We move castings and machine frames between bays on straight floor tracks, and hired fork trucks are slow and costly.
We need a powered flat rail transfer cart that takes its current from conductor bars in a covered floor trench.

1. Payload 15 t on at least 1 m² of deck, its centre of gravity within 200 mm of the deck's middle each way. Each cart is proof-run with 18 t, centred.
2. Speed 25 m/min, all shift, on level tracks of 20 to 300 m.
3. Stops within 0.5 m with 15 t, and brakes by itself if power fails.
4. Flat deck, at least 3.4 x 2.0 m, at most 650 mm above the rails, with nothing standing above it. Overall at most 4.2 x 2.45 m.
5. Track: 1,435 mm gauge, 24 kg/m rail, 51 mm head. The floor is level with the rail heads, true to 10 mm.
6. Trench: 300 deep, 600 wide, with a 35 mm slot in its cover, within 10 mm of the track's middle. Bars face down, 100 ± 20 mm below the floor: three phases 69, 119 and 169 mm to one side, two earths 69 and 119 mm to the other. One end has an open pit.
7. Supply 380 V, 50 Hz, three-phase, from a 20 A feeder.
8. One person drives it, walking alongside. It gives light and sound as it moves, and can be locked off.
9. It stops itself at least 0.5 m before the bars end, and can be driven back. We can fix small items to the floor.
10. A fork truck can push a dead cart.
11. At most 3.5 t; lashed on a lorry, then craned onto the track by a four-leg sling.
12. Wheels are replaced without cutting, welding or realigning the frame.
13. Build cost at most €12,000, at 120 carts a year.

---

**Fifteen tonnes under 650 mm**

I start with the worst wheel. The payload is 147 kN. With its centre 200 mm off both ways, on a 2,800 mm wheelbase and wheels 1,460 mm apart, one wheel takes 147/4 x (1 + 200/1,400 + 200/730) = 52 kN. The cart, at an estimated 3.1 t, adds about 8 kN at the heavier end. I size each wheel for 64.3 kN.

The tread is 350 mm. On the full 51 mm rail head that is 64,300/(350 x 51) = 3.6 N/mm², on cast 42CrMo4 hardened to 350 HB. The head's rounded corners carry little, so the true pressure is higher and must be checked against the limits for wheel and rail. A 250 mm wheel would cost less, but the reducer sits on the axle line and reaches 125 mm below it, so it would touch the floor. With 350 it clears by 50.

That axle line also sets the deck height. Upward from the rail I have 175 to the axle, 140 to the reducer's feet, 3 of shims, a 20 mm drive plate, 140 mm cross beams, 100 mm stringers and a 12 mm deck: 590 mm.

The deck's widest bay is the 420 mm between stringers. At the proof load on 1 m², a simply supported strip sees 0.177 x 420²/8 = 3,900 N mm per mm, or 162 MPa in 12 mm plate. In 10 mm it would be 234 MPa, right at the yield of S235. A cross beam under the middle of the load takes 560 mm of it, 82 kN. If the stringers bring all of that in, 420 mm from the girders, 41 x 0.42 = 17.2 kN m on 93 cm³ gives 186 MPa, and 223 MPa at proof load. The real figure is lower, because the deck hands about a fifth straight to the girders, and more of it when the load lies to one side. That leaves about 178 MPa at proof load, against a yield of 235.

Shallow girders above the wheels, with flat-footed housings, would be strong enough. They would leave each wheel placed by bolts in clearance holes, though, and every wheel change would mean measuring the frame again. I prefer deep box girders with the wheels in recesses at their ends. Each recess has a 20 mm plate bent square, giving a level seat and an upright post. The housings fit that corner on keyed pads, so a wheel set returns to its place, within 1 mm sideways. The deep web also carries the control box and screens the drive. Strength is plentiful: one girder's worst share, 94 kN over 1 m of a 2.8 m span, is 54 kN m on 2,340 cm³, counting only 200 mm of the deck's width, or 23 MPa.

Each wheel is pressed and keyed on its own stub axle between two spherical roller bearings 260 mm apart. The axle bends with 64.3 x 0.26/4 = 4.2 kN m, and a side push of 6.4 kN on the flange adds 6.4 x 0.185/2 = 0.6. On the 90 mm seat, less its keyway, that is 75 MPa, far below the yield of C45. But the axle turns under this load, so fatigue at the pressed and keyed seat has still to be worked out.

**One motor for both driven wheels**

I take rolling drag as 17 N per kN, an estimate: 3.0 kN loaded and 3.5 kN at proof load. A six-pole 2.2 kW motor gives 22.4 N m at 940 rpm. Through 41.4 to 1 at 90 % that is 834 N m at the axle, or 4.8 kN at the treads, and 940/41.4 x π x 0.35 = 25 m/min. The 1.5 kW size would give about 3.2 kN and be overloaded in the proof run.

Two smaller motors, one per wheel, would remove the cross shaft but double the reducers and brakes. The cost aim decides for one motor. Its reducer hangs under two cross beams and drives the near wheel directly and the far one by a floating shaft. Gear couplings take up the frame's flexing. Reducer and couplings are rated at 1,800 N m, against a peak of about 1,670 if the motor peaks at twice its rated torque. Its maker must confirm that before release.

The spring brake's 32 N m comes to 32 x 41.4/0.9/0.175 = 8.4 kN at the treads. The loaded cart holds 1.57 kJ, so it stops in about 0.19 m plus 0.03 m while the brake shuts. Empty, the driven wheels grip only about 2.5 kN and will slide for some 0.1 m, within the 0.5 m asked; how that wears the treads is to be tested. A soft starter begins at 1.9 kN, so they do not spin at the start. A knob outside the far girder opens the brake for pushing, but only while someone pulls it, by a loose 6 mm cord noosed behind its ball. Where the noose crosses itself it is 12 mm thick. With the ball 5 mm off the girder it would wedge there and could keep the brake from shutting, so the ball stands 25 mm off.

**Following a slot that wanders**

The cart floats 12.5 mm each way on its flanges, and the slot wanders by 10. A plough fixed to the frame, 32 mm over its skids in a 35 mm slot, has 1.5 mm a side and would jam. On a single 175 mm swinging arm, 22.5 mm of offset turns the shoes by 7.4 degrees and puts the ends of a 140 mm shoe 9 mm off line. Two parallel links keep them straight and allow 30 mm each way. A torsion spring centres them.

The plough is a 12 mm plate with bolted skids of wear steel. It is drawn up for delivery and let down 260 mm at the open pit. Five sprung arms of insulating laminate swing through 17 degrees, so the brushes reach from 68 to 130 mm below the floor. That covers bars at 80 to 120.

The shoe leads rise through a steel tube in the plough to a sealed junction box. One cable then hangs in a slack loop, which lets the links swing, and runs in conduit above the cross beams to the control box. The loop should clear the floor by about 40 mm; its hang must be tried.

**Lifting with nothing to grip**

Lugs outside the skirts or eyes on the deck would be simple, but they widen the cart or stand in the load's way. Four tapped steel bosses lie flush in the deck instead, 1,120 and 960 mm from the middle, and take M24 swivel hoist rings rated at 39.2 kN. With two of four legs carrying, 45 degrees from upright, a leg pulls about 24 kN even at 3.5 t. The boss's shoulder bears that under the deck at less than 30 MPa. Plugs close the threads in service. Holes in the gussets below are for lashing only.

**Making 120 a year**

The frame is laser-cut S235 plate and sawn channel, welded deck-down. Cast frame parts would need large patterns for few carts. Milling the seats on a 3.75 m frame would need a big machine, so small pads are milled loose and welded on last, in a jig that sets gauge and wheelbase. Shims level each wheel. The eight housings are alike, 960 a year, which pays for a sand-casting pattern. Motor, reducer, couplings, bearings and switchgear are bought.

After painting, the wheel sets go in from below on four M20 bolts each, then the drive, shimmed to the axles, then its guards. The cart is turned over for the box, pendant holder and collector. For service, a wheel set drops out the same way with the cart lifted; for a driven one, the guard comes off and the coupling is opened first.

**Check against the brief**

1. Payload and proof load: the frame meets them by calculation, with least to spare in the cross beams at proof load. The axles' fatigue and the wheels' pressure on the rail are still to be worked out, and the proof run is to be done. Four wheels on a stiff frame want a level track: I have yet to work out what twist brings a wheel to 64.3 kN, and to ask the buyer how true the rails are.
2. Speed: met, 25 m/min. Motor heating over a shift is to be tested.
3. Stopping: met by calculation, about 0.22 m; the spring brake shuts without power.
4. Size: met. Deck 3,750 x 2,200 mm, 590 high; 3,806 mm long with the collector.
5. Track: met, 1,410 mm over the flanges. The wheel posts clear the floor by only 20 mm, the price of bolting the housings low. Drawn up, the plough clears it by 10 mm, and by nothing where the floor is high, so the cart is set down over the pit.
6. Trench: met for side movement, 22.5 of 30 mm; tracking is to be tested. Reach is open: where the floor is 10 mm out, bars can lie 70 to 130 mm below the rails, which leaves 2 mm for brush wear. The arms need more swing, unless the buyer finds the bars truer than that.
7. Supply: the motor takes 5.6 A, and an estimated 15 to 25 A for the seconds of a start. A 20 A breaker should carry that so briefly; starting on the 20 A feeder is to be tested.
8. Driving: missed until people ahead of the cart are safe. The pendant on 5 m of lead, the alarm at each end and the key isolator are as asked. There is no buffer or obstacle sensor, so the driver must watch the way. A tall casting can hide someone from the driver, so before release each end must get a safety scanner that cuts the motor and shuts the brake in time to spare anyone in the way; its field has to be worked out, and its price counts against point 13. The model doesn't have the scanners yet.
9. Track ends: a floor ramp turns a lever switch that cuts only that direction. Set to stop the cart a metre before the bars end, it meets the target; to be tested. The ramp is 65 mm high and passes only 13 mm under a coupling guard, so it must be set with care where the floor is uneven.
10. Pushing: possible, but awkward. A second person must walk along holding the knob out, and it sits 208 mm inside the skirt and 205 mm above the floor. A hand on it would put an arm under a moving cart, so each cart comes with a 1 m cord, which is noosed behind the ball while the cart stands and ends in a crossbar to hold. With the hand 700 mm above the floor, the cord rises 495 mm over a run of 869 mm. It passes about 40 mm under the skirt's edge, and the helper walks upright with the hand 0.6 m outside the skirt. Let go, the cord falls slack and the brake shuts. The cord must come off before the cart is driven again, because if it snagged it could hold the brake open. The model leaves the cord out. No cart may be delivered until the cord's pull has been tried.
11. Mass and lifting: about 3.1 t, to be weighed; lifting met by calculation. The lashing holes are not yet rated.
12. Wheels: met; four bolts hold a wheel set, and the keyed pads place the next.
13. Cost: not costed, so open until prices and hours are added up. One motor, plate construction, loose pads and a single housing pattern serve it.

design.py (build123d, millimetres) builds the pieces and their assembly, and ends with product, the parts list, where each made piece names the folder of its shop programs. Its other words: bodies: what moves as one, the first standing still; joins: how the copies of a body hold; joints: a tree, each at 0 in the pose drawn; stops: copies that meet at the end of a range; loops: pins that close a linkage; couples: gears, screws, belts and cables; rolls: how it runs on the floor; springs: their two ends; cables: drawn only; order: each copy with the way it comes from, and how far; show: about six seconds of the product at work; along: threaded on before the wire is fixed; window: a spring in windows of both bodies; digs: goes into the ground; carries: the load of its use; yearly: how many are made in a year; spec: the ratings, loads, sizes and flows of such a product; drives: what moves each axis; tools: tool points with their payload; unit: two parts of one bought reducer or screw. Part 1 of 5:

FILE: design.py
"""Rail transfer cart, 15 t, fed from conductor bars in a covered trench.

X runs along the track toward the collector, Y across it. The cart stands on its flange tips:
z = 0 is the floor of the flangeways; the rail head, the shop floor and the trench's cover lie at RAIL_Z.
The trench belongs to the track. It is 300 deep, and has a slot of 35 in its cover, on the middle of the track.
Five shrouded bars hang under the cover, open downward, with their faces 100 below the floor.
The collector's plough stands drawn up, as it is for delivery, for craning and for changing a brush. For work it is let down by 260,
at the open pit that ends the trench; its sprung shoes then reach from 68 to 130 below the floor, and run onto the bars' flared ends.
The slot's mouth is flared too, and the slot steers the plough by its two skids. At each end of the track a floor ramp, 65 high and 1000 long,
turns the lever of the travel switch, and so stops the cart a metre before the bars end.
"""

import math

from build123d import *


# ---- Wheels
TREAD_D, FLANGE_D = 350, 400
WHEEL_W, FLANGE_T, FLANGE_R, ROOT_R = 100, 25, 10, 5
RIM_D, HUB_D, HUB_W, DISC_T = 296, 150, 120, 30
WHEEL_DRAFT, WHEEL_FILLET = 7, 10  # each wall of the recess leans in by 7
DISC_HOLE, DISC_PCD, DISC_HOLES = 25, 222, 4
WHEELBASE = 2800
GIRDER_Y = 730  # wheel centres: 1410 over the flanges, for the 1435 standard gauge and a 51 mm rail head
AXLE_X, AXLE_Z = WHEELBASE / 2, FLANGE_D / 2
RAIL_Z = (FLANGE_D - TREAD_D) / 2

# ---- Deck
DECK_L, DECK_W, DECK_Z = 3750, 2200, RAIL_Z + 590
PLATE = 12  # deck, skirts, webs and gussets
DECK_ROUND = 5  # its top edge and its upright corners are ground round
EDGE_BREAK = 0.5  # ground on the free edges of plates too large or too thin to tumble, for the hand and the paint
SKIRT_H, DROP_H, DROP_TOP, DROP_FOOT = 200, 120, 430, 320
UNDER_Z, SKIRT_Z = DECK_Z - PLATE, DECK_Z - SKIRT_H
INNER_X, INNER_Y = DECK_L / 2 - PLATE, DECK_W / 2 - PLATE

# ---- Girders and wheel seats
GIRDER_W, GIRDER_Z = 200, RAIL_Z + 90
SOLE_W, SOLE_T, SOLE_NOTCH = 250, 20, 70
SOLE_SNIPE = (SOLE_W - GIRDER_W) / 2  # room for the washer and the socket at the lower housing nuts
WEB_Y = GIRDER_Y + GIRDER_W / 2
SEAT_T, SEAT_W, SEAT_R, POST_FOOT_Z = 20, 330, 40, RAIL_Z + 20
WINDOW_W, WINDOW_END, WINDOW_R = 140, 195, 20  # the wheel's window in the seat
PAD_L, PAD_W, PAD_T, PAD_END, PAD_SHIM_T, PAD_SHIM_HOLE = 210, 50, 11, 25, 1, 21  # key pads, and their shims
PACKING = PAD_T + PAD_SHIM_T
CENTRE_H, BOLT_AT, BOLT_HOLE = 100, 130, 22  # from the axle to the shims, and along them to the M20 bolts
SEAT_Z, POST_X = AXLE_Z + CENTRE_H + PACKING, AXLE_X - CENTRE_H - PACKING
SOLE_X = POST_X - SEAT_T
KNEE_L, KNEE_FLAT, KNEE_H, KNEE_TOE = 210, 120, 44, 10
RIB_W, RIB_Z = 30, 195
SEAT_RIB_H, SEAT_RIB_TOE, SEAT_RIB_TOP, WHEEL_ROOM = 240, 40, 15, 15  # ribs and a diaphragm over each axle
LASHING_HOLE, LASHING_HOLE_AT = 30, (985, 360)  # for tying the cart down on a lorry; it is craned by the lifting points in its deck
SNIPE, TOE_SNIPE = 15, 8  # corners cut off to clear the long welds

# ---- Beams under the deck
BEAM_PITCH = 560
STRINGER, STRINGER_Y = (100, 50, 8), 210  # channel: depth, flange, wall
CROSS_BEAM = (140, 60, 10)
BEAM_TOP_Z = UNDER_Z - STRINGER[0]
BEAM_Z = BEAM_TOP_Z - CROSS_BEAM[0]
CROSS_BEAM_L = 2 * GIRDER_Y - GIRDER_W
LIFT_X = 2 * BEAM_PITCH
CONDUIT_D, CONDUIT_WALL, BUSH_L = 25, 2, 10
CONDUIT_BORE = CONDUIT_D - 2 * CONDUIT_WALL
CONDUIT_Z, TUBE_Z, TUBE_L = BEAM_TOP_Z + CONDUIT_D / 2, BEAM_TOP_Z - 10, GIRDER_W + 20
CONDUITS = {"supply": (-60, 60, 1800), "motor": (-60, -56, 700), "front alarm": (-60, -160, 1800), "rear alarm": (-1740, -400, 1250)}  # x, y, length

# ---- Lifting points: four bosses, flush in the deck over the lifting gussets, take swivel hoist rings M24, 4 t (foot 53, bolt 36)
LIFT_Y, LIFT_THREAD, LIFT_PITCH, LIFT_TAP_DEPTH = 960, 24, 3, 44
LIFT_BOSS_D, LIFT_BOSS_L, LIFT_BOSS_BEVEL, LIFT_SEAT_D = 70, 65, 6, 60
LIFT_SEAT_PLAY, LIFT_NOTCH_PLAY = 0.5, 2  # in the deck's hole, and in the gusset's notch
LIFT_PLUG_L, LIFT_PLUG_DOG, LIFT_PLUG_SOCKET, LIFT_PLUG_SUNK = 50, (18, 12), (12, 15), 0.5  # ISO 4028 M24 x 50
LIFT_CORE_D, LIFT_CORE_DEPTH = LIFT_THREAD - LIFT_PITCH, LIFT_PLUG_L + LIFT_PLUG_SUNK
LIFT_POINTS = [(end * LIFT_X, side * LIFT_Y) for end in (1, -1) for side in (-1, 1)]

# ---- Bearings and housings
BEARING_ID, BEARING_OD, BEARING_W = 80, 140, 33  # spherical roller bearing 22216
BEARING_SEAT_D = BEARING_OD + 0.03  # H7
BEARING_AT = 130  # from the wheel's middle
HOUSING_W, HOUSING_R, HOUSING_STOCK, HOUSING_DRAFT = 70, 97, 3, 1.5
SEAL_BOSS_D, SEAL_BOSS_H = 146, 16  # shields the seal, and holds the casting on the mill
FOOT_T, FOOT_HEEL, GROOVE_H, GROOVE_W = 25, 60, 5, PAD_W + 1  # the play takes up what the pads move as they cool in the jig
FOOT_TOE = BOLT_AT + PAD_END
SPOT_FROM, SPOT_R, NIPPLE_FLAT = 104, 10, 94
SEAL = (100, 120, 12)  # DIN 3760 shaft seal: shaft, bore, width
COVER_SEAL = (70, 90, 10)
SEAL_SEAT, LIP_GAP = 13, 2
COVER_D, COVER_T, COVER_BOSS_D, COVER_BOSS_H, COVER_RECESS = 184, 12, 120, 4, 124
SPIGOT_D, SPIGOT_L = BEARING_OD - 0.1, (HOUSING_W - BEARING_W) / 2 - 0.1  # 0.1 of end float
COVER_PCD, COVER_BOLTS, COVER_START, COVER_HOLE, COVER_TAP_DEPTH = 164, 6, 45, 11, 20
EDGE = 1  # lead-in on bores, spigots and shaft ends

# ---- Axles, each a stub of its own that fits the lathe
WHEEL_BORE, COLLAR_D, KEYWAY_R = 90, SEAL[0], 0.6
WHEEL_SEAT_D, JOURNAL_D, SPACER_ID = WHEEL_BORE + 0.08, BEARING_ID + 0.02, BEARING_ID + 0.1  # s6 and m6
SHOULDER_AT, STUB_END = BEARING_AT - BEARING_W / 2, 157
O_RING_CORD, O_RING_GROOVE, O_RING_AT = 3, (84.8, 4), 8  # seals the spacer's bore, squeezed by a fifth
O_RING_LEAD, O_RING_LEAD_ANGLE = 3.5, 15  # ISO 3601-2 lead-ins, at the axle's outer end and out of the circlip's groove; their edges are polished round, and the ring goes on greased
CIRCLIP_GROOVE, CIRCLIP_SLOT, CIRCLIP_T = 76.5, 2.65, 2.5  # DIN 471, 80
RELIEF_W, RELIEF_H = 3, 0.5
WHEEL_KEY, COUPLING_KEY, REDUCER_KEY = (25, 14, 100), (18, 11, 56), (18, 11, 160)  # DIN 6885 A: width, height, length
KEYWAY = {25: (9, 5.4), 18: (7, 4.4)}  # by the key's width: depth in the shaft and in the hub
COUPLING_BORE, COUPLING_HUB_L, COUPLING_AT, COUPLING_GAP = 60, 70, 185, 6
COUPLING_SEAT_D = COUPLING_BORE + 0.06  # s6
COUPLING_D, COUPLING_T, COUPLING_PCD, COUPLING_BOLTS = 160, 12, 138, 6
COUPLING_Y = GIRDER_Y - COUPLING_AT - COUPLING_HUB_L - COUPLING_GAP / 2
CROSS_SHAFT_D, SHAFT_COLLAR_L = 70, 15

# ---- Reducer and motor
STAGES = [(2, 21, 64, 50, 30), (2.5, 19, 69, -45, 40), (3, 19, 71, 5, 54)]  # module, pinion, wheel, y, face width
SHAFT_X = [-sum(m * (a + b) / 2 for m, a, b, _, _ in STAGES[k:]) for k in range(4)]  # from the input to the output
RATIO = math.prod(b / a for _, a, b, _, _ in STAGES)
REDUCER_BORE, REDUCER_SEAT_D, QUILL_D, QUILL_L = 65, 64.97, 90, 184
CASE_W, CASE_WALL, CASE_R, CASE_NOSE_R, BELL_L = 164, 12, 124, 95, 45
REDUCER_H, REDUCER_FOOT_T, REDUCER_FOOT_W, REDUCER_HOLE = 140, 25, 270, 18
REDUCER_Y = COUPLING_GAP / 2 + COUPLING_HUB_L + QUILL_L / 2 - COUPLING_Y
MIDDLE_COUPLING_Y = REDUCER_Y + QUILL_L / 2 + SHAFT_COLLAR_L + COUPLING_HUB_L + COUPLING_GAP / 2
CROSS_SHAFT_L = COUPLING_Y - MIDDLE_COUPLING_Y - COUPLING_GAP  # it has a rigid half at each end, and so hangs on two gear hinges
REDUCER_BOLTS = [(x, y) for x in (-170, 110) for y in (-110, 110)]
DRIVE_PLATE_X, DRIVE_PLATE_T = (-345, 285), 20  # its ends, from the axle
DRIVE_PLATE_Z = BEAM_Z - DRIVE_PLATE_T
SHIM_PACK, SHIM_W = DRIVE_PLATE_Z - AXLE_Z - REDUCER_H, 50  # packed from 0 to 6, in steps of a fine shim; the bolt holes give 3 each way along the track
FINE_SHIM_T, SHIM_HOLE = 0.5, 17
SHIM_T = SHIM_PACK - 2 * FINE_SHIM_T
MOTOR_FLANGE, MOTOR_SPIGOT, MOTOR_PCD, MOTOR_FLANGE_T = 250, 180, 215, 13  # IEC 112 B5
MOTOR_SHAFT_D, MOTOR_SHAFT_L = 28, 60
MOTOR_D, MOTOR_L, MOTOR_FINS, MOTOR_BACK = 220, 410, (-60, -255), -275
STATOR_D, ROTOR_D, STACK = 175, 120, (-100, -215)
TERMINAL_BOX, TERMINAL_BOX_AT, TERMINAL_BOX_TOP = 112, -124, 164
MOTOR_X, MOTOR_Y = AXLE_X + SHAFT_X[0], REDUCER_Y + CASE_W / 2 + BELL_L
MOTOR_RPM, MOTOR_NM, BRAKE_NM, GEAR_EFFICIENCY = 940, 22.4, 32, 0.9

# ---- Hand release of the brake: a rod leads from its lever through the far girder to a knob
RELEASE_AT, RELEASE_ARM, RELEASE_SWING, RELEASE_PIN = MOTOR_BACK - 47, 200, 10, 8  # the lever's pins along the motor, and from them to the rod
ROD_D, ROD_HOLE, ROD_BEND, ROD_LEG, ROD_THREAD = 10, 11, 20, 50, 14
ROD_X, ROD_Y, ROD_Z = MOTOR_X - RELEASE_ARM, MOTOR_Y - RELEASE_AT, AXLE_Z + 30
KNOB_D, KNOB_H, KNOB_DEPTH, KNOB_INSERT, KNOB_Y = 40, 37, 15, 14, WEB_Y + 25  # DIN 319 E, M10; the pull cord's noose has room behind the ball, and can't hold the brake open
ROD_L = KNOB_Y + ROD_THREAD - ROD_Y

# ---- Travel switch, EN 50041, on the near girder's inner web: u along the track, v up from its lever's shaft, w out from its seat
SWITCH_W, SWITCH_H, SWITCH_D, SWITCH_HEAD, SWITCH_GRIP = 40, 76, 42, 32, 36
SWITCH_V, SWITCH_Z, SWITCH_SEAT_L = (SWITCH_HEAD + SWITCH_H) / 2, RAIL_Z + 110, 90  # its body's middle; the roller clears the floor by 50
SWITCH_SCREWS = [(u, SWITCH_V + v) for u in (-15, 15) for v in (-30, 30)]
LEVER_L, LEVER_SHAFT, LEVER_ROLLER, LEVER_SWING = 50, 8, 19, 70

# ---- Guards under the couplings and the cross shaft
GUARD_R, GUARD_T, GUARD_GAP, GUARD_HOLE, GUARD_TAP_DEPTH = 95, 2, 2, 9, 16
BETWEEN_SEATS = GIRDER_Y - SEAT_W / 2
GUARD_FROM_REDUCER = CASE_W / 2 + 7
GUARDS = {"short": (GUARD_GAP - BETWEEN_SEATS, REDUCER_Y - GUARD_FROM_REDUCER), "long": (REDUCER_Y + GUARD_FROM_REDUCER, BETWEEN_SEATS - GUARD_GAP)}  # ends, in y
GUARD_BOLT_Y = {"short": (-545, -480), "long": (-120, 210, 540)}
GUARD_TOP, GUARD_BOLT_Z = BEAM_Z - AXLE_Z, DRIVE_PLATE_Z + DRIVE_PLATE_T / 2 - AXLE_Z  # above the axle
GUARD_NOTCH = {-1: REDUCER_H, 1: 100}  # the rear wall passes under the drive plate, and the front wall under the reducer's bolts

# ---- Control box: u across, v up, w out from the web
BOX_W, BOX_H, BODY_D, BOX_T, BOX_R = 400, 270, 130, 2, 2  # its top is low enough for the door to swing up level under the skirt
BOX_X, BOX_Z = -330, 255
BOX_CORNER_GAP = 0.3  # between the walls, welded up
LOCK_GRIP, LOCK_V, LOCK_HOLE, LOCK_FLATS, LOCK_CAM_L = 20.2, -93, 19.2, 16.2, 30
BOX_D = BODY_D + LOCK_GRIP
RIM_W, RIM_T, RIM_TAB = 20, 3, 5  # body and door have the same rim
BUTTON_HOLE, LAMP_AT, STOP_AT, KEY_AT = 22.3, (-105, 50), (-30, 50), (-95, 60)  # 22 mm panel devices; the key switch, which is the isolator, by v and w
KEY_NOTCH_W, KEY_NOTCH_H, KEY_LUG = 3.2, 24.1, (2.8, 12.7, 1.8)  # IEC 60947-5-1 D22 key recess: its width, and its height with the hole; the key switch's lug: width, reach, length
GASKET_W, GASKET_T, GASKET_GAP = 6, 4, 2.9
DOOR_D = LOCK_GRIP - 2 * RIM_T - GASKET_GAP
HINGE_U, HINGE_L, HINGE_KNUCKLE, HINGE_LEAF, HINGE_PIN, DOOR_SWING = 130, 60, 7, 13, 4, 90
HINGE_PLAY = 1  # along the pin, for the welding of the leaves and for their coat
HINGE_V, HINGE_W = (BOX_H + HINGE_KNUCKLE) / 2, BODY_D + RIM_T + GASKET_GAP / 2
DOOR_LUG_V, BODY_LUG_V, LUG_W, LUG_L, LUG_STUD_AT = 78, 28, 28, 30, 22  # the stay's lugs
LUG_U = RIM_W + RIM_TAB - BOX_W / 2
STAY_W, STAY_SLOT, STAY_NOTCH, STAY_PLAY = 18, 6.4, 6, 0.3
BOX_HOLE, BOX_BOLTS = 8.5, [(u, v) for u in (-170, 170) for v in (-105, 105)]
GLAND_W, GLAND_PLAY = 60, 0.2
GLANDS = {"earth": (-162, 20), "travel": (-100, 20), "motor": (-30, 25), "rear alarm": (35, 20), "front alarm": (78, 20), "pendant": (120, 20), "supply": (168, 25)}  # u, thread
PANEL_W, PANEL_H, PANEL_T, PANEL_SPACER_L = 320, 226, 2, 10
STUD_FLANGE_D, STUD_FLANGE, RING_PALM, RING_TUBE, RING_REACH = 13, 1, 1.7, 5.5, 18  # weld studs M6, and the ring terminals on them
PANEL_STUDS = [(u, v) for u in (-80, 80) for v in (-104, 104)]  # 10 or more from every device, for a socket
RAIL_L, RAIL_W, RAIL_H, RAIL_V, RAIL_SCREW_U = 310, 35, 7.5, (58, -52), 120  # EN 60715 top-hat rail
EARTH_AT, DOOR_EARTH_AT, FRAME_EARTH_Z = (170, 45), (-65, 78), 570
LOOM_CLIP_H, BOX_CLIP_AT, DOOR_CLIP_AT = 8, (105, 100), (30, 100)  # by u and w under the box's roof, by u and v on the door

# ---- Switchgear. Width, height, depth at the terminals and at the front; then each terminal's u, side and depth
POLES = {str(2 * k + j): (k - 1, side) for k in range(3) for j, side in ((1, 1), (2, -1))}
BREAKER = (54, 80, 50, 70), {n: (18 * k, s, 36) for n, (k, s) in POLES.items()}
CONTROL_BREAKER = (36, 80, 50, 70), {"1": (-9, 1, 36), "3": (9, 1, 36), "2": (-9, -1, 36), "4": (9, -1, 36)}
CONTACTOR = (45, 76, 56, 76), {**{n: (14 * k, s, 42) for n, (k, s) in POLES.items()}, "A1": (-13, -1, 20), "A2": (-13, 1, 20),
                               "13": (13, 1, 20), "14": (13, -1, 20), "21": (0, 1, 20), "22": (0, -1, 20)}  # 13-14 makes, 21-22 breaks
INTERLOCK = (8, 60, 56, 70)  # between the two reversing contactors
OVERLOAD = (45, 66, 56, 72), {**{n: (14 * k, s, 42) for n, (k, s) in POLES.items()}, "95": (-13, -1, 20), "96": (13, -1, 20)}
SOFT_STARTER = (45, 125, 80, 106), {n: (14 * k, s, 60) for n, (k, s) in POLES.items()}  # nothing on the door stands before it, so its place takes a depth of 125
PHASE_MONITOR = (22.5, 76, 56, 70), {**{f"L{k + 2}": (7 * k, -1, 42) for k in (-1, 0, 1)}, "11": (-7, -1, 20), "14": (7, -1, 20)}
RECTIFIER = (27, 66, 40, 52), {"-": (0, 1, 28), "L1": (-8, -1, 28), "L2": (0, -1, 28), "+": (8, -1, 28)}
TRANSFORMER = (84, 84, 30, 74), {"L1": (-30, 1, 18), "L2": (-16, 1, 18), "36": (10, 1, 18), "0": (25, 1, 18)}
WAY_PITCH = 6.2
TERMINALS, EARTH_BLOCK = [((ways * WAY_PITCH, 50, 32, 40), {f"{k + 1}{n}": (WAY_PITCH * (k - (ways - 1) / 2), s, 20) for k in range(ways) for n, s in (("a", 1), ("b", -1))})
                          for ways in (11, 4)]
END_STOP = (4.8, 50, 22, 28)  # one on each side of the transformer
ISOLATOR_W, ISOLATOR_L, ISOLATOR_POLES, ISOLATOR_PORT = 43, 45, (25, 37, 49), 11  # behind the key switch; its poles from the wall, and each one's two terminals from the middle
PORT_D, PORT_DEPTH = 5, 6
GEAR = {"Q1": (BREAKER, -128, 0), "F2": (OVERLOAD, -77, 0), "U1": (RECTIFIER, -39, 0), "B1": (PHASE_MONITOR, -13, 0), "F1": (CONTROL_BREAKER, 18, 0), "X1": (TERMINALS, 71, 0),
        "PE": (EARTH_BLOCK, 119, 0), "K1": (CONTACTOR, -128, 1), "K2": (CONTACTOR, -80, 1), "K3": (CONTACTOR, -27, 1), "T1": (TRANSFORMER, 44, 1),
        "G1": (SOFT_STARTER, 115, 1)}  # kind, u, rail

# ---- Holder, pendant, data plates, alarms
HOLDER_W, HOLDER_D, HOLDER_H, HOLDER_FRONT, HOLDER_T = 300, 130, 205, 100, 2
HOLDER_X = 250
HOLDER_SLOPE = math.degrees(math.atan((HOLDER_H - HOLDER_FRONT) / HOLDER_D))
HOLDER_HOLE, HOLDER_BOLTS = 6.6, [(-120, 165), (120, 165)]
PENDANT_L, PENDANT_W, PENDANT_T, PENDANT_AT, PENDANT_BED = 190, 66, 50, (50, 102), 3  # it lies on the top turn of its lead
LEAD_D, LEAD_TURNS, LEAD_PITCH, HANK = 10, 6, 12, (240, 148)
DATA_PLATE, DATA_PLATE_X, DATA_PLATE_Z, DATA_RIVET_IN = (199, 140, 1), (530, 730), 248, 8
RIVET_D, RIVET_L, RIVET_HOLE = 3, 8, 2.9
ALARM_D, ALARM_BASE_H, ALARM_DOME_H, ALARM_AT = 96, 65, 85, (1800, 455)
ALARM_PCD, BRACKET_W, BRACKET_T = 60, 120, 6

# ---- Collector post
POST_W, POST_D, POST_T, POST_Z, POST_TAPER = 80, 46, 5, (90, 585), (25, 100)  # the flanges narrow to 25 over the top 100
EAR_W, EAR_H, EAR_T, EAR_BOLT_Y = 144, 45, 10, 57
STEM_W, STEM_Z, POST_HOLE, POST_SLOT = 66, 420, 11, (26, 12)
POST_BOLTS = [(-EAR_BOLT_Y, POST_Z[1] - EAR_H / 2), (EAR_BOLT_Y, POST_Z[1] - EAR_H / 2), (0, 490), (0, 445)]
POST_BACK_X = DECK_L / 2 + EAR_T

# ---- Collector
# Two links between two clevises keep the plough parallel to the track, and let it follow the slot by 30 each way. They swing and stand on PTFE-lined bushes.
PIN_D, PIN_HOLE, PIN_END, PIN_PLAY, SHOE_PIN_D, SHOE_PIN_HOLE = 12, 12.2, 4, 0.4, 8, 8.2
E_CLIP = {12: (9, 18.5, 1.1), 8: (6, 12, 0.7)}  # DIN 6799, by the pin: groove, outside, thickness
LINK_L, LINK_W, LINK_H, LINK_PITCH, LINK_PLAY = 175, 25, 70, 55, 1
LINK_BORE, LINK_BUSH_L, LINK_BUSH_FLANGE, LINK_BUSH_WALL, SWIVEL_PIN_D = 14, 12, 20, 1, PIN_D - 0.04  # ISO 3547 flanged bush: bore H7, pin f7
CLEVIS_W, CLEVIS_H, CLEVIS_D, CLEVIS_BOLT_PITCH = 90, LINK_H + LINK_PLAY + 2 * (LINK_BUSH_WALL + POST_T), 90, 24
CLEVIS_PIN_AT, STOP_PIN_AT = 25, 50  # from its back to the links' pins, and on to the stop pin between the links
SWIVEL_X, SWIVEL_Z = POST_BACK_X - CLEVIS_PIN_AT, POST_Z[0] + CLEVIS_H / 2
SWIVEL_RANGE = math.degrees(math.asin(LINK_PITCH / 2 / math.hypot(STOP_PIN_AT, LINK_PITCH / 2)) - math.asin((LINK_W + PIN_D) / 2 / math.hypot(STOP_PIN_AT, LINK_PITCH / 2)))

# The centring spring lies on the post's clevis. Its legs cross, and pinch both stop pins: a swing either way lifts one leg off the fixed pin, and winds the coil tighter.
CENTRING_WIRE, CENTRING_D, CENTRING_PITCH, CENTRING_CROSS, CENTRING_BEND = 4, 29, 4.2, 40, 10  # the coil's mean diameter; each leg leaves it at 40 degrees
CENTRING_WIND, CENTRING_PRELOAD = 4 * 360 - 180 + 2 * CENTRING_CROSS, 35  # degrees; it returns the plough with 30 N or more, over twice the bushes' drag
CENTRING_LEG, CENTRING_GAP = LINK_L - STOP_PIN_AT + 12, PIN_D + CENTRING_WIRE
CENTRING_RISE = CENTRING_PITCH * CENTRING_WIND / 360
ARBOR_D, ARBOR_L, ARBOR_FLANGE, ARBOR_HOLE, ARBOR_WASHER = 22.5, 25, (32, 3), 10.5, (10.5, 30, 2.5)  # ISO 7093 washer
STOP_PIN_UP = 30  # above the clevises

# The outer clevis holds a carrier plate, with the junction box on its near side and the plough clamped to its far side.
CARRIER_X, CARRIER_W, CARRIER_Z, CARRIER_LEG = SWIVEL_X - LINK_L - CLEVIS_PIN_AT, 80, 128, (12, 28)  # its front edge, width and lower edge; the leg that goes on down the clevis
JUNCTION_W, JUNCTION_D, JUNCTION_LID, JUNCTION_T, JUNCTION_EAR = 120, 55, 12, 3, 18  # u along the track, v up, w out from the carrier
JUNCTION_X, JUNCTION_Z = CARRIER_X - JUNCTION_W / 2, 220
JUNCTION_SCREWS = [(u, side * (JUNCTION_W + JUNCTION_EAR) / 2) for u, side in ((0, -1), (45, 1))]
JUNCTION_GLAND_W, SUPPLY_GLAND_V, LEAD_GLAND_U, LEAD_GLAND, LEAD_GLAND_PCD = 29, 26, -15, 32, 14
JUNCTION_WAYS, JUNCTION_PITCH, JUNCTION_BLOCK, JUNCTION_PORT_W = 6, 9, 24, 20  # three phases, and three bridged ways for earth
SHOE_LEAD_D, CABLE_D, CLIP_REACH = 5, 14, 14  # the shoes' leads; supply and motor cables; from a P-clip's cable to its screw
FRAME_CLIP_Y, LEAD_CLIP_Z = -425, 390

# An arm on the carrier takes the supply cable out over the shoes, and down to the clip where its slack loop begins.
CABLE_ARM_X, CABLE_ARM_W, LOOP_Y, LOOP_Z = 1843, 30, -255, 185  # the arm's front; the cable in its last clip
CABLE_ARM_Z, CABLE_ARM_Y = JUNCTION_Z + SUPPLY_GLAND_V + CLIP_REACH, PLATE - POST_T / 2  # its band's middle; its root's face, on the near side
CABLE_ARM_TAPS = [(110, CABLE_ARM_Z), (CLIP_REACH - LOOP_Y, LOOP_Z)]  # out from the middle of the track, and height

# The plough goes down through the cover's slot. Let down, it hangs on its upper bolt.
# The tube for the shoes' leads lies in a notch, between its blade and its tail, and under its two skids: whichever way the cart runs, nothing meets the tube.
PLOUGH_X, PLOUGH_NOSE, PLOUGH_Z, PLOUGH_DROP = 1595, 20, RAIL_Z + 10, 260  # its bolts, and from them to its front; its foot; how far it is let down
PLOUGH_BOLT_Z, PLOUGH_SLOT, PLOUGH_WASHER = (170, 260), 10.4, (10.7, 21, 2.5)
PLOUGH_TOP, PLOUGH_TAIL_Z, PLOUGH_BOSS = PLOUGH_BOLT_Z[1] + PLOUGH_DROP + 20, 330, 18  # round the arms' stop bar
LEAD_TUBE_X, LEAD_TUBE_Z, LEAD_TUBE_L = 1541, 215, 350
LEAD_NOTCH_W, LEAD_NOTCH_Z = CONDUIT_D + 0.2, 135
PLOUGH_CLIP_AT, PLOUGH_EARTH_AT = (LEAD_TUBE_X + 25, PLOUGH_Z + 8), (LEAD_TUBE_X, PLOUGH_Z + 8)  # under the yoke, where a driver reaches them
SKID_L, SKID_H, SKID_T, SKID_Z = 72, 50, 10, RAIL_Z + PLOUGH_DROP - 5  # 32 over both, in the slot of 35; they are changed when worn by 2
SKID_RAMP, SKID_RAMP_ANGLE, SKID_RELIEF = 8, 30, (CONDUIT_D + 1, 7)
SKID_SCREWS, SKID_HOLE, SKID_COUNTERBORE = [(-22, 12), (22, -12)], 6.6, (11, 7)  # on a diagonal, so that the screws of the two skids miss each other

# In the trench, five sprung arms press their shoes up: three phases on the near side of the slot, and two earth shoes on the far side.
ARM_T, ARM_PITCH, ARM_TIP, ARM_TIP_R, ARM_LIFT = 12, 50, (200, 77), 11, 17  # 17 degrees move the shoe by 62
PHASES, EARTHS, SLEEVE_PITCH = 3, 2, (ARM_PITCH - ARM_T) / 2
ARM_Y = [k * ARM_PITCH + math.copysign(SLEEVE_PITCH, k) for k in range(-PHASES, EARTHS + 1) if k]  # drawn up, they stand on both sides of the links
YOKE_X, YOKE_Y, YOKE_W, YOKE_L, YOKE_Z = 1500, (ARM_Y[0] + ARM_Y[-1]) / 2, ARM_Y[-1] - ARM_Y[0] + ARM_PITCH, 150, (50, 140)  # its back, middle, inside width, length, height
PIVOT_X, PIVOT_Z, STOP_BAR_AT, STOP_SLOT = YOKE_X + 75, 110, 55, 14  # both bars pass through the plough too; only the ends of an arm's slot meet the stop bar
HORN_BACK, SPRING_LEVER, SPRING_NOSE = 10, 40, 10
SPRING_D, SPRING_WIRE, SPRING_COILS, SPRING_FREE = 24, 3, 11, 77  # it lifts arm and shoe, and presses on the bar with 25 to 40 N
SPRING_L = PIVOT_X - HORN_BACK - YOKE_X - POST_T
SLEEVE_D, SLEEVE_L = 22, SLEEVE_PITCH - 0.2
SHOE_X, SHOE_Z = PIVOT_X + ARM_TIP[0], PIVOT_Z + ARM_TIP[1]
SHOE_L, SHOE_W, SHOE_FLOOR, SHOE_BASE, SHOE_ROCK = 140, 26, 13, 5, 3  # its slot's floor meets the arm 3 degrees beyond level, at either end of the stroke
BRUSH_H, BRUSH_W, EARTH_BRUSH_W, BRUSH_LEAD_IN = 12, 14, 20, (15, 4)  # an earth brush is too wide for a phase bar's shroud

# ---- Metric fasteners: across flats, bolt head, nut, washer bore, washer diameter, washer thickness
METRIC = {4: (7, 2.8, 3.2, 4.3, 9, 0.8), 5: (8, 3.5, 4.7, 5.3, 10, 1), 6: (10, 4, 5.2, 6.4, 12, 1.6), 8: (13, 5.3, 6.8, 8.4, 16, 1.6),
          10: (16, 6.4, 8.4, 10.5, 20, 2), 12: (18, 7.5, 10.8, 13, 24, 2.5), 16: (24, 10, 14.8, 17, 30, 3), 20: (30, 12.5, 18, 21, 37, 3)}
WASHER_T = {d: sizes[5] for d, sizes in METRIC.items()}
LOCK_NUT_H = {4: 5, 5: 6.2, 6: 7, 10: 11.4, 16: 19.6, 20: 24}  # ISO 10511
SPRING_WASHER = {5: (5.1, 9.2, 1.2), 6: (6.1, 11.8, 1.6), 8: (8.1, 14.8, 2), 10: (10.2, 18.1, 2.2), 12: (12.2, 21.1, 2.5)}  # DIN 127 B, pressed flat
SPRING_WASHER_T = {d: sizes[2] for d, sizes in SPRING_WASHER.items()}
BONDED_SEAL = (8.7, 10.6, 14, 1)  # M8: inside the lip, inside and outside the steel ring, thickness

UP = (Align.CENTER, Align.CENTER, Align.MIN)
DOWN = (Align.CENTER, Align.CENTER, Align.MAX)
CUT = Mode.SUBTRACT


def polar(radius, degrees):
    return radius * math.cos(math.radians(degrees)), radius * math.sin(math.radians(degrees))


def outline(*corners, plane=Plane.XY):
    """A closed sketch through corners (a, b), or (a, b, radius) where one is rounded."""
    with BuildSketch() as flat:
        Polygon(*[c[:2] for c in corners], align=None)
        for a, b, radius in [c for c in corners if len(c) == 3]:
            fillet(flat.vertices().sort_by_distance((a, b, 0))[0], radius)
    face = flat.sketch.face()
    return plane * (face if face.normal_at().Z > 0 else -face)


def section(*corners):
    """Half the section of a round piece, by (radius, z)."""
    return outline(*corners, plane=Plane.XZ)


def stepped(start, *steps):
    """Corners (radius, z) of a shaft from z = start through steps (diameter, end), with a lead-in on every outside corner."""
    corners, before = [], 0
    for (d, end), (after, _) in zip(steps, [*steps[1:], (0, None)]):
        corners += [(d / 2 - EDGE, start), (d / 2, start + EDGE)] if d > before else [(d / 2, start)]
        corners += [(d / 2, end - EDGE), (d / 2 - EDGE, end)] if d > after else [(d / 2, end)]
        start, before = end, d
    return corners


def folded(thickness, radius, *corners, plane=Plane.XY):
    """The section of bent sheet whose outer face runs through corners, turning left at each."""
    points = [Vector(*c) for c in corners]
    normals = [Vector(0, 0, 1).cross((b - a).normalized()) for a, b in zip(points, points[1:])]
    inner = [p + (m + n) * thickness / (1 + m.dot(n)) for p, m, n in zip(points, [normals[0], *normals], [*normals, normals[-1]])]
    sides = [[(p.X, p.Y, r) if 0 < k < len(side) - 1 else (p.X, p.Y) for k, p in enumerate(side)] for side, r in ((points, radius + thickness), (inner, radius))]
    return outline(*sides[0], *sides[1][::-1], plane=plane)


# ======== Frame. Plates are drawn flat, in the cart's own x and z, or y and z.

def rims(plate):
    """The edges of both faces of a flat plate."""
    levels = plate.edges().group_by(Axis.Z)
    return levels[0] + levels[-1]


def cut_edges(faces, thickness):
    """Where those cut faces of a bent plate meet its two sides."""
    return [edge for face in faces for edge in face.edges() if abs(edge.length - thickness) > 0.01]


def make_deck_plate():
    with BuildPart() as plate:
        with BuildSketch():
            Rectangle(DECK_L, DECK_W)
        extrude(amount=PLATE)
        fillet(plate.edges().filter_by(Axis.Z) + plate.edges().group_by(Axis.Z)[-1], DECK_ROUND)
        with Locations(*LIFT_POINTS):
            Hole((LIFT_SEAT_D + LIFT_SEAT_PLAY) / 2)  # for the lifting bosses
        chamfer([edge for edge in rims(plate) if edge.is_closed], EDGE_BREAK)
    return plate.part


def make_side_skirt():
    with BuildPart() as skirt:
        extrude(outline((-INNER_X, SKIRT_Z), (INNER_X, SKIRT_Z), (INNER_X, UNDER_Z), (-INNER_X, UNDER_Z)), PLATE)
        chamfer(skirt.edges().filter_by(Axis.X).group_by(Axis.Y)[0], EDGE_BREAK)
    return skirt.part


def make_end_plate():
    edge, low = DECK_W / 2, SKIRT_Z - DROP_H
    half = [(GIRDER_Y - DROP_TOP / 2, SKIRT_Z, 6), (GIRDER_Y - DROP_FOOT / 2, low, 6), (GIRDER_Y + DROP_FOOT / 2, low, 6),
            (GIRDER_Y + DROP_TOP / 2, SKIRT_Z, 6), (edge, SKIRT_Z), (edge, UNDER_Z)]
    with BuildPart() as plate:
        extrude(outline(*half, *[(-c[0], *c[1:]) for c in reversed(half)]), PLATE)
        chamfer(rims(plate).filter_by_position(Axis.Y, low, SKIRT_Z), EDGE_BREAK)
        fillet(plate.edges().filter_by(Axis.Y).group_by(Axis.Z)[-1], DECK_ROUND)
    return plate.part


def make_collector_end_plate():
    with BuildPart() as plate:
        add(make_end_plate())
        with BuildSketch():
            with Locations(*POST_BOLTS):
                SlotOverall(*POST_SLOT, rotation=90)  # the collector is set for height here
        extrude(amount=PLATE, mode=CUT)
    return plate.part


def web_plate():
    seat = SEAT_Z + SEAT_T
    half = [(SOLE_X, GIRDER_Z), (SOLE_X, seat, SEAT_R + SEAT_T), (INNER_X, seat), (INNER_X, UNDER_Z)]
    with BuildPart() as web:
        extrude(outline(*half, *[(-c[0], *c[1:]) for c in reversed(half)]), PLATE)
    return web.part


def make_girder_web():
    with BuildPart() as web:
        add(web_plate())
        with Locations((ROD_X, ROD_Z)):
            Hole(ROD_HOLE / 2)  # guides the brake's release rod
    return web.part


TUBE_X = {name: BOX_X + u for name, (u, _) in GLANDS.items() if name not in ("earth", "pendant")}
BOX_TAPS = [(BOX_X + u, BOX_Z + v) for u, v in BOX_BOLTS]
HOLDER_TAPS = [(HOLDER_X + u, GIRDER_Z + v) for u, v in HOLDER_BOLTS]
LEAD_CLIP_TAP = (HOLDER_X - HANK[0] / 2 + CLIP_REACH, LEAD_CLIP_Z)
DATA_RIVETS = [(a * (DATA_PLATE[0] / 2 - DATA_RIVET_IN), b * (DATA_PLATE[1] / 2 - DATA_RIVET_IN)) for a in (-1, 1) for b in (-1, 1)]
RIVET_HOLES = [(x + u, DATA_PLATE_Z + v) for x in DATA_PLATE_X for u, v in DATA_RIVETS]


def make_cable_web():
    with BuildPart() as web:
        add(web_plate())
        with Locations(*[(x, TUBE_Z) for x in TUBE_X.values()]):
            Hole(CONDUIT_D / 2 + 0.05)
    return web.part


def make_control_web():
    with BuildPart() as web:
        add(make_cable_web())
        for d, places in ((8, BOX_TAPS), (6, HOLDER_TAPS), (5, [LEAD_CLIP_TAP]), (RIVET_HOLE, RIVET_HOLES)):
            with Locations(*places):
                Hole(d / 2)
    return web.part


def make_girder_sole():
    with BuildPart() as sole:
        with BuildSketch() as flat:
            Rectangle(2 * SOLE_X, SOLE_W)
            chamfer(flat.vertices(), SOLE_SNIPE)
            with Locations((-SOLE_X, 0), (SOLE_X, 0)):
                RectangleRounded(2 * SOLE_NOTCH, WINDOW_W, 15, mode=CUT)  # clears the wheel
        extrude(amount=SOLE_T)
        chamfer(rims(sole).filter_by_position(Axis.X, -SOLE_X + 1, SOLE_X - 1), EDGE_BREAK)
    return sole.part


def between_webs(low):
    with BuildPart() as plate:
        with BuildSketch() as flat:
            with Locations((0, (low + UNDER_Z) / 2)):
                Rectangle(GIRDER_W - 2 * PLATE, UNDER_Z - low)
            chamfer(flat.vertices(), SNIPE)
        extrude(amount=PLATE)
    return plate.part


def make_diaphragm():
    return between_webs(GIRDER_Z)


def make_wheel_diaphragm():
    return between_webs(FLANGE_D + WHEEL_ROOM)


def make_seat_rib():
    """It stands over a bearing housing, and carries its load into the web; drawn from the girder's middle."""
    web, edge, seat = GIRDER_W / 2, SEAT_W / 2, SEAT_Z + SEAT_T
    with BuildPart() as rib:
        extrude(outline((web, seat + TOE_SNIPE), (web + TOE_SNIPE, seat), (edge, seat), (edge, seat + SEAT_RIB_TOE),
                        (web + SEAT_RIB_TOP, seat + SEAT_RIB_H), (web, seat + SEAT_RIB_H)), PLATE)
    return rib.part


def make_outrigger():
    with BuildPart() as plate:
        with BuildSketch() as flat:
            with Locations(((WEB_Y + INNER_Y) / 2, (SKIRT_Z + UNDER_Z) / 2)):
                Rectangle(INNER_Y - WEB_Y, UNDER_Z - SKIRT_Z)
            chamfer(flat.vertices().group_by(Axis.Y)[-1], SNIPE)
            with Locations((WEB_Y + GLAND_W, TUBE_Z)):
                Circle(CONDUIT_BORE / 2, mode=CUT)  # takes a bush, where the pendant's lead passes
        extrude(amount=PLATE)
    return plate.part


def make_lifting_gusset():
    flank, floor = (LIFT_BOSS_D + LIFT_NOTCH_PLAY) / 2, DECK_Z - LIFT_BOSS_L
    half = [(flank + TOE_SNIPE, UNDER_Z), (flank, UNDER_Z - TOE_SNIPE), (flank, floor, LIFT_BOSS_BEVEL)]
    notch = [(LIFT_Y + side * c[0], *c[1:]) for side in (1, -1) for c in half[::side]]  # straddles the lifting boss
    with BuildPart() as gusset:
        extrude(outline((WEB_Y, GIRDER_Z + TOE_SNIPE), (WEB_Y + TOE_SNIPE, GIRDER_Z), (GIRDER_Y + SOLE_W / 2, GIRDER_Z), (INNER_Y, SKIRT_Z), (INNER_Y, UNDER_Z - SNIPE),
                        (INNER_Y - SNIPE, UNDER_Z), *notch, (WEB_Y + SNIPE, UNDER_Z), (WEB_Y, UNDER_Z - SNIPE)), PLATE)
        with Locations(LASHING_HOLE_AT):
            Hole(LASHING_HOLE / 2)
        chamfer(rims(gusset).filter_by_position(Axis.Y, GIRDER_Z + TOE_SNIPE, SKIRT_Z).filter_by_position(Axis.X, WEB_Y + 1, INNER_Y), EDGE_BREAK)  # its slope and its hole
    return gusset.part


def make_lifting_boss():
    """Its shoulder bears under the deck, and is welded to it and into the gusset; the seam round its top is sealed and ground flush. The origin is the hoist ring's seat."""
    body, seat, mouth, core = LIFT_BOSS_D / 2, LIFT_SEAT_D / 2, LIFT_THREAD / 2, LIFT_CORE_D / 2
    with BuildPart() as boss:
        revolve(section((0, -LIFT_BOSS_L), (body - LIFT_BOSS_BEVEL, -LIFT_BOSS_L), (body, LIFT_BOSS_BEVEL - LIFT_BOSS_L), (body, -PLATE),
                        (seat, -PLATE), (seat, -EDGE), (seat - EDGE, 0), (0, 0)), Axis.Z)
        Hole(core, LIFT_CORE_DEPTH)
        CounterSinkHole(mouth, mouth + EDGE, LIFT_TAP_DEPTH, 90)
    return boss.part


def make_post_rib():
    with BuildPart() as rib:
        with BuildSketch() as flat:
            Rectangle(SOLE_X - LIFT_X - PLATE / 2, RIB_W, align=Align.MIN)
            chamfer(flat.vertices().group_by(Axis.Y)[0], 10)
        extrude(amount=PLATE)
    return rib.part


def make_post_knee():
    with BuildPart() as knee:
        extrude(outline((0, 0), (-KNEE_L, 0), (-KNEE_L, -KNEE_TOE), (-KNEE_FLAT, -KNEE_H), (0, -KNEE_H)), PLATE)
    return knee.part


SEAT_L, POST_H = INNER_X - SOLE_X, SEAT_Z + SEAT_T - POST_FOOT_Z
SEAT_TO_AXLE = CENTRE_H + PACKING + SEAT_T


def make_wheel_seat():
    """A fork bent square, which straddles the wheel. The origin is its outer corner."""
    with BuildPart() as seat:
        extrude(folded(SEAT_T, SEAT_R, (SEAT_L, 0), (0, 0), (0, -POST_H), plane=Plane.XZ), SEAT_W / 2, both=True)
        with BuildSketch():
            RectangleRounded(2 * (SEAT_TO_AXLE + WINDOW_END), WINDOW_W, WINDOW_R)
        extrude(amount=-POST_H, mode=CUT)
        sides = seat.faces().sort_by(Axis.Y)
        chamfer(cut_edges([sides[0], sides[-1], *seat.faces().group_by(Axis.Z)[0]], SEAT_T), EDGE_BREAK)
        for y in (-BEARING_AT, BEARING_AT):
            with Locations((SEAT_TO_AXLE + BOLT_AT, y, 0), Location((0, y, -SEAT_TO_AXLE - BOLT_AT), (0, -90, 0))):
                Hole(BOLT_HOLE / 2, SEAT_T)
    return seat.part


def pad_plate(thickness, hole):
    with BuildPart() as pad:
        with BuildSketch():
            with Locations((PAD_END - PAD_L / 2, 0)):
                Rectangle(PAD_L, PAD_W)
            Circle(hole / 2, mode=CUT)
        extrude(amount=thickness)
    return pad.part


def make_key_pad():
    """The sixteen pads are welded last, on the straightened frame, held by a jig that stands for both axles and sets gauge, wheelbase and diagonals.
    Each is milled beforehand to the gap that the jig shows at its seat, 8 to 14; the seat is then drilled through the pad's hole."""
    return pad_plate(PAD_T, BOLT_HOLE)


def make_pad_shim():
    """Changed for one of 0.5 to 2, it levels and squares the wheel."""
    return pad_plate(PAD_SHIM_T, PAD_SHIM_HOLE)


def channel(depth, flange, wall, length):
    """Along x, its back in the plane z = 0."""
    with BuildPart() as beam:
        with BuildSketch(Plane.YZ):
            Rectangle(depth, flange, align=(Align.CENTER, Align.MIN))
            with Locations((0, wall)):
                Rectangle(depth - 2 * wall, flange, align=(Align.CENTER, Align.MIN), mode=CUT)
        extrude(amount=length / 2, both=True)
    return beam.part


def make_stringer():
    return channel(*STRINGER, 2 * INNER_X)


def make_cross_beam():
    return channel(*CROSS_BEAM, CROSS_BEAM_L)


SWITCH_TAPS = [(v - SWITCH_V, u) for u, v in SWITCH_SCREWS]


def make_switch_seat():
    """An offcut of the stringers' channel, which stands the travel switch clear of the girder's sole."""
    with BuildPart() as seat:
        add(channel(*STRINGER, SWITCH_SEAT_L))
        with Locations(*SWITCH_TAPS):
            Hole(5 / 2)
    return seat.part

def make_release_rod():
    """Along y from its bend; its leg hangs in the slot of the brake's lever."""
    with BuildPart() as rod:
        with BuildLine(Plane.YZ) as path:
            FilletPolyline((0, -ROD_LEG), (0, 0), (ROD_L, 0), radius=ROD_BEND)
        with BuildSketch(Plane.XY.offset(-ROD_LEG)):
            Circle(ROD_D / 2)
        sweep(path=path.wire())
        chamfer(rod.edges().group_by(Axis.Z)[0] + rod.edges().group_by(Axis.Y)[-1], EDGE)
    return rod.part


def tube(outside, inside, length):
    with BuildPart() as length_of_tube:
        Cylinder(outside / 2, length, align=UP)
        Hole(inside / 2)
    return length_of_tube.part


def make_long_conduit():
    return tube(CONDUIT_D, CONDUIT_BORE, CONDUITS["front alarm"][2])


def make_middle_conduit():
    return tube(CONDUIT_D, CONDUIT_BORE, CONDUITS["rear alarm"][2])


def make_short_conduit():
    return tube(CONDUIT_D, CONDUIT_BORE, CONDUITS["motor"][2])


def make_cable_tube():
    return tube(CONDUIT_D, CONDUIT_BORE, TUBE_L)


CLIP_TAP_AT, CLIP_TAP_DEPTH = (DRIVE_PLATE_X[1], FRAME_CLIP_Y + CLIP_REACH - REDUCER_Y, DRIVE_PLATE_T / 2), 12
GUARD_TAPS = [Plane((end * GUARD_R, y - REDUCER_Y, DRIVE_PLATE_T / 2), z_dir=(end, 0, 0)) for end in (1, -1) for ys in GUARD_BOLT_Y.values() for y in ys]


def make_drive_plate():
    """The reducer hangs from its middle; its two arms roof the guards, and reach the ribs of the wheel seats."""
    with BuildPart() as plate:
        with BuildSketch():
            with Locations((sum(DRIVE_PLATE_X) / 2, 0)):
                RectangleRounded(DRIVE_PLATE_X[1] - DRIVE_PLATE_X[0], REDUCER_FOOT_W, 10)
            with Locations((0, -REDUCER_Y)):
                Rectangle(2 * GUARD_R, 2 * BETWEEN_SEATS)
            with Locations(*REDUCER_BOLTS):
                Circle(REDUCER_HOLE / 2 + 1, mode=CUT)
        extrude(amount=DRIVE_PLATE_T)
        chamfer(rims(plate).filter_by(lambda edge: not edge.is_closed), EDGE_BREAK)
        with Locations(Location(CLIP_TAP_AT, (0, 90, 0))):
            Hole(5 / 2, CLIP_TAP_DEPTH)
            Hole(4.2 / 2, CLIP_TAP_DEPTH + 4)
        with Locations(*GUARD_TAPS):
            Hole(8 / 2, GUARD_TAP_DEPTH)
            Hole(6.8 / 2, GUARD_TAP_DEPTH + 5)
    return plate.part


GUARD_NOTCH_W = REDUCER_FOOT_W + 2 * GUARD_GAP


def guard(name):
    """A rolled trough round the axle's line, which is y."""
    (low, high), outer = GUARDS[name], GUARD_R + GUARD_T
    with BuildPart() as trough:
        with BuildSketch(Plane.XZ.offset(-low)):
            for radius, mode in ((outer, Mode.ADD), (GUARD_R, CUT)):
                Circle(radius, mode=mode)
                Rectangle(2 * radius, GUARD_TOP, align=(Align.CENTER, Align.MIN), mode=mode)
        extrude(amount=low - high)
        for end, height in GUARD_NOTCH.items():
            with Locations((end * GUARD_R, REDUCER_Y, height)):
                Box(GUARD_R, GUARD_NOTCH_W, GUARD_TOP, align=UP, mode=CUT)
        with Locations(*[Location((0, y, GUARD_BOLT_Z), (0, 90, 0)) for y in GUARD_BOLT_Y[name]]):
            Hole(GUARD_HOLE / 2)
    return trough.part


def make_short_guard():
    return guard("short")


def make_long_guard():
    return guard("long")


def foot_shim(thickness):
    """The two bolts of a foot keep it from shaking out; they are drawn to change the pack, while the other foot and a jack hold the drive."""
    with BuildPart() as shim:
        with BuildSketch():
            RectangleRounded(SHIM_W, REDUCER_FOOT_W, 5)
            with Locations(*[(0, y) for _, y in REDUCER_BOLTS[:2]]):
                Circle(SHIM_HOLE / 2, mode=CUT)
        extrude(amount=thickness)
    return shim.part


def make_reducer_shim():
    return foot_shim(SHIM_T)


def make_fine_shim():
    return foot_shim(FINE_SHIM_T)


def make_alarm_bracket():
    reach, half = INNER_X - ALARM_AT[0], BRACKET_W / 2
    with BuildPart() as bracket:
        extrude(outline((reach, -half), (reach, half), (-half, half, 20), (-half, -half, 20)), BRACKET_T)
        Hole(6)
        with PolarLocations(ALARM_PCD / 2, 3):
            Hole(3)
    return bracket.part


# ======== Running gear. Round pieces lie along z, which points away from the middle of the track.

def wheel_recess(side):
    """Corners of the cast recess on one side of the wheel's disc."""
    hub, rim, floor = HUB_D / 2, RIM_D / 2, side * DISC_T / 2
    return [(hub, side * HUB_W / 2), (hub + WHEEL_DRAFT, floor, WHEEL_FILLET), (rim - WHEEL_DRAFT, floor, WHEEL_FILLET), (rim, side * WHEEL_W / 2)]


def make_wheel():
    bore, tread, tip, face, end = WHEEL_BORE / 2, TREAD_D / 2, FLANGE_D / 2, WHEEL_W / 2, HUB_W / 2
    with BuildPart() as wheel:
        revolve(section((bore, end - EDGE), (bore + EDGE, end), *wheel_recess(1), (tread - EDGE, face), (tread, face - EDGE), (tread, FLANGE_T - face, ROOT_R),
                        (tip, FLANGE_T - face, FLANGE_R), (tip, -face, FLANGE_R), *wheel_recess(-1)[::-1], (bore + EDGE, -end), (bore, EDGE - end)), Axis.Z)
        with PolarLocations(DISC_PCD / 2, DISC_HOLES):
            Hole(DISC_HOLE / 2)
        with BuildSketch():
            RectangleRounded(bore + KEYWAY[WHEEL_KEY[0]][1], WHEEL_KEY[0], KEYWAY_R, align=(Align.MIN, Align.CENTER))
        extrude(amount=end, both=True, mode=CUT)
    return wheel.part


CIRCLIP_AT = BEARING_AT + BEARING_W / 2


def o_ring_lead_in(z):
    """Corners (radius, z) of a cone that begins at z, and takes the spacer's O-ring up onto the journal."""
    return [(JOURNAL_D / 2, z - O_RING_LEAD), (JOURNAL_D / 2 - O_RING_LEAD * math.tan(math.radians(O_RING_LEAD_ANGLE)), z)]


def stub_sizes(driven):
    """A stub axle's outline, its grooves (diameter, from, to) and its keyways (key, seat diameter, middle)."""
    seat_end, clip = HUB_W / 2 - 2, CIRCLIP_AT
    steps = [(JOURNAL_D, -SHOULDER_AT), (COLLAR_D, -HUB_W / 2), (WHEEL_SEAT_D, seat_end), (JOURNAL_D, STUB_END)]
    journal_relief = BEARING_ID - 2 * RELIEF_H
    grooves = [(CIRCLIP_GROOVE, -clip - CIRCLIP_SLOT, -clip), (journal_relief, -SHOULDER_AT - RELIEF_W, -SHOULDER_AT),
               (WHEEL_BORE - 2 * RELIEF_H, -HUB_W / 2, RELIEF_W - HUB_W / 2), (journal_relief, seat_end, seat_end + RELIEF_W), (CIRCLIP_GROOVE, clip, clip + CIRCLIP_SLOT)]
    keyways = [(WHEEL_KEY, WHEEL_BORE, 0)]
    lead_in = o_ring_lead_in(STUB_END)
    if not driven:
        return stepped(-STUB_END, *steps)[:-2] + lead_in, grooves, keyways
    grooves += [(COUPLING_BORE - 2 * RELIEF_H, -COUPLING_AT - RELIEF_W, -COUPLING_AT), (COVER_SEAL[0] - 2 * RELIEF_H, -STUB_END - RELIEF_W, -STUB_END)]
    keyways += [(COUPLING_KEY, COUPLING_BORE, -COUPLING_AT - COUPLING_HUB_L / 2)]
    return stepped(-COUPLING_AT - COUPLING_HUB_L, (COUPLING_SEAT_D, -COUPLING_AT), (COVER_SEAL[0], -STUB_END), *steps)[:-2] + lead_in, sorted(grooves, key=lambda g: g[1]), keyways


def coupled_shaft(low, high, steps, grooves=(), keyways=()):
    """A shaft through steps from low to high, with a coupling's seat, relief and keyway beyond each."""
    relief, hub = COUPLING_BORE - 2 * RELIEF_H, COUPLING_HUB_L
    return (stepped(low - hub, (COUPLING_SEAT_D, low), *steps, (COUPLING_SEAT_D, high + hub)), [(relief, low - RELIEF_W, low), *grooves, (relief, high, high + RELIEF_W)],
            [(COUPLING_KEY, COUPLING_BORE, low - hub / 2), *keyways, (COUPLING_KEY, COUPLING_BORE, high + hub / 2)])


def reducer_shaft_sizes():
    seat, collar = QUILL_L / 2, QUILL_L / 2 + SHAFT_COLLAR_L
    return coupled_shaft(-seat, collar, [(REDUCER_SEAT_D, seat), (CROSS_SHAFT_D, collar)], [(REDUCER_BORE - 2 * RELIEF_H, seat - RELIEF_W, seat)], [(REDUCER_KEY, REDUCER_BORE, 0)])


def cross_shaft_sizes():
    shoulder = CROSS_SHAFT_L / 2 - COUPLING_HUB_L
    return coupled_shaft(-shoulder, shoulder, [(CROSS_SHAFT_D, shoulder)])


def key_place(key, seat, middle):
    return Plane((seat / 2 - KEYWAY[key[0]][0], 0, middle), (0, 0, 1), (1, 0, 0))


def shaft(corners, grooves, keyways=()):
    with BuildPart() as turned:
        revolve(section((0, corners[0][1]), *corners, (0, corners[-1][1])), Axis.Z)
        for d, low, high in grooves:
            revolve(section((d / 2, low), (d, low), (d, high), (d / 2, high)), Axis.Z, mode=CUT)
        for key, seat, middle in keyways:
            with BuildSketch(key_place(key, seat, middle)):
                SlotOverall(key[2], key[0])
            extrude(amount=key[1], mode=CUT)
    return turned.part


def stub(driven):
    """The O-ring drops into the outer circlip's groove on its way, and leaves it by a lead-in under the bearing's rounded corner. The flank that bears the circlip stays square."""
    with BuildPart() as axle:
        add(shaft(*stub_sizes(driven)))
        revolve(section(*o_ring_lead_in(CIRCLIP_AT), (JOURNAL_D / 2, CIRCLIP_AT)), Axis.Z, mode=CUT)
    return axle.part


def make_driven_axle():
    return stub(True)


def make_idle_axle():
    return stub(False)


def make_reducer_shaft():
    return shaft(*reducer_shaft_sizes())


def make_cross_shaft():
    return shaft(*cross_shaft_sizes())


SPACER_L = SHOULDER_AT - HUB_W / 2


def make_axle_spacer():
    with BuildPart() as spacer:
        Cylinder(COLLAR_D / 2, SPACER_L, align=UP)
        Hole(SPACER_ID / 2)
        with Locations((0, 0, SPACER_L - O_RING_AT)):
            Cylinder(O_RING_GROOVE[0] / 2, O_RING_GROOVE[1], mode=CUT)
        chamfer(spacer.edges().group_by(Axis.Z)[0] + spacer.edges().group_by(Axis.Z)[-1], EDGE)
    return spacer.part


def housing_casting():
    """The corner housing as cast, with stock on its feet and on the cover's face. Its feet lie toward +y and -x; turned over, it fits the other hand."""
    top, under = CENTRE_H + GROOVE_H + HOUSING_STOCK, CENTRE_H - FOOT_T - HOUSING_STOCK
    with BuildPart() as casting:
        with BuildSketch(Plane.XY.offset(-HOUSING_W / 2)) as flat:
            add(outline((-FOOT_HEEL, top, 8), (-top, FOOT_HEEL, 8), (-top, -FOOT_TOE, 4), (-under, -FOOT_TOE, 4), (-under, 0), (0, under), (FOOT_TOE, under, 4), (FOOT_TOE, top, 4)))
            Circle(HOUSING_R)
            root = math.sqrt(HOUSING_R**2 - under**2)
            fillet([flat.vertices().sort_by_distance(p)[0] for p in ((root, under, 0), (-under, -root, 0))], 8)
        extrude(amount=HOUSING_W + HOUSING_STOCK, taper=HOUSING_DRAFT)
        boss, face = SEAL_BOSS_D / 2, -HOUSING_W / 2
        revolve(section((0, face), (boss + 2, face), (boss, face - 2), (boss - 0.5, face - SEAL_BOSS_H, 2), (0, face - SEAL_BOSS_H)), Axis.Z)
    return casting.part


FEET = [Plane((BOLT_AT, CENTRE_H, 0), (1, 0, 0), (0, 1, 0)), Plane((-CENTRE_H, -BOLT_AT, 0), (0, -1, 0), (-1, 0, 0))]  # groove floors, at the bolts
NIPPLE_SEAT = Plane((*polar(NIPPLE_FLAT, -45), 0), (0, 0, 1), (*polar(1, -45), 0))
NIPPLE_TAP_DEPTH, GREASE_WAY = 8, 4
COVER_HOLES = [polar(COVER_PCD / 2, COVER_START + 360 * k / COVER_BOLTS) for k in range(COVER_BOLTS)]
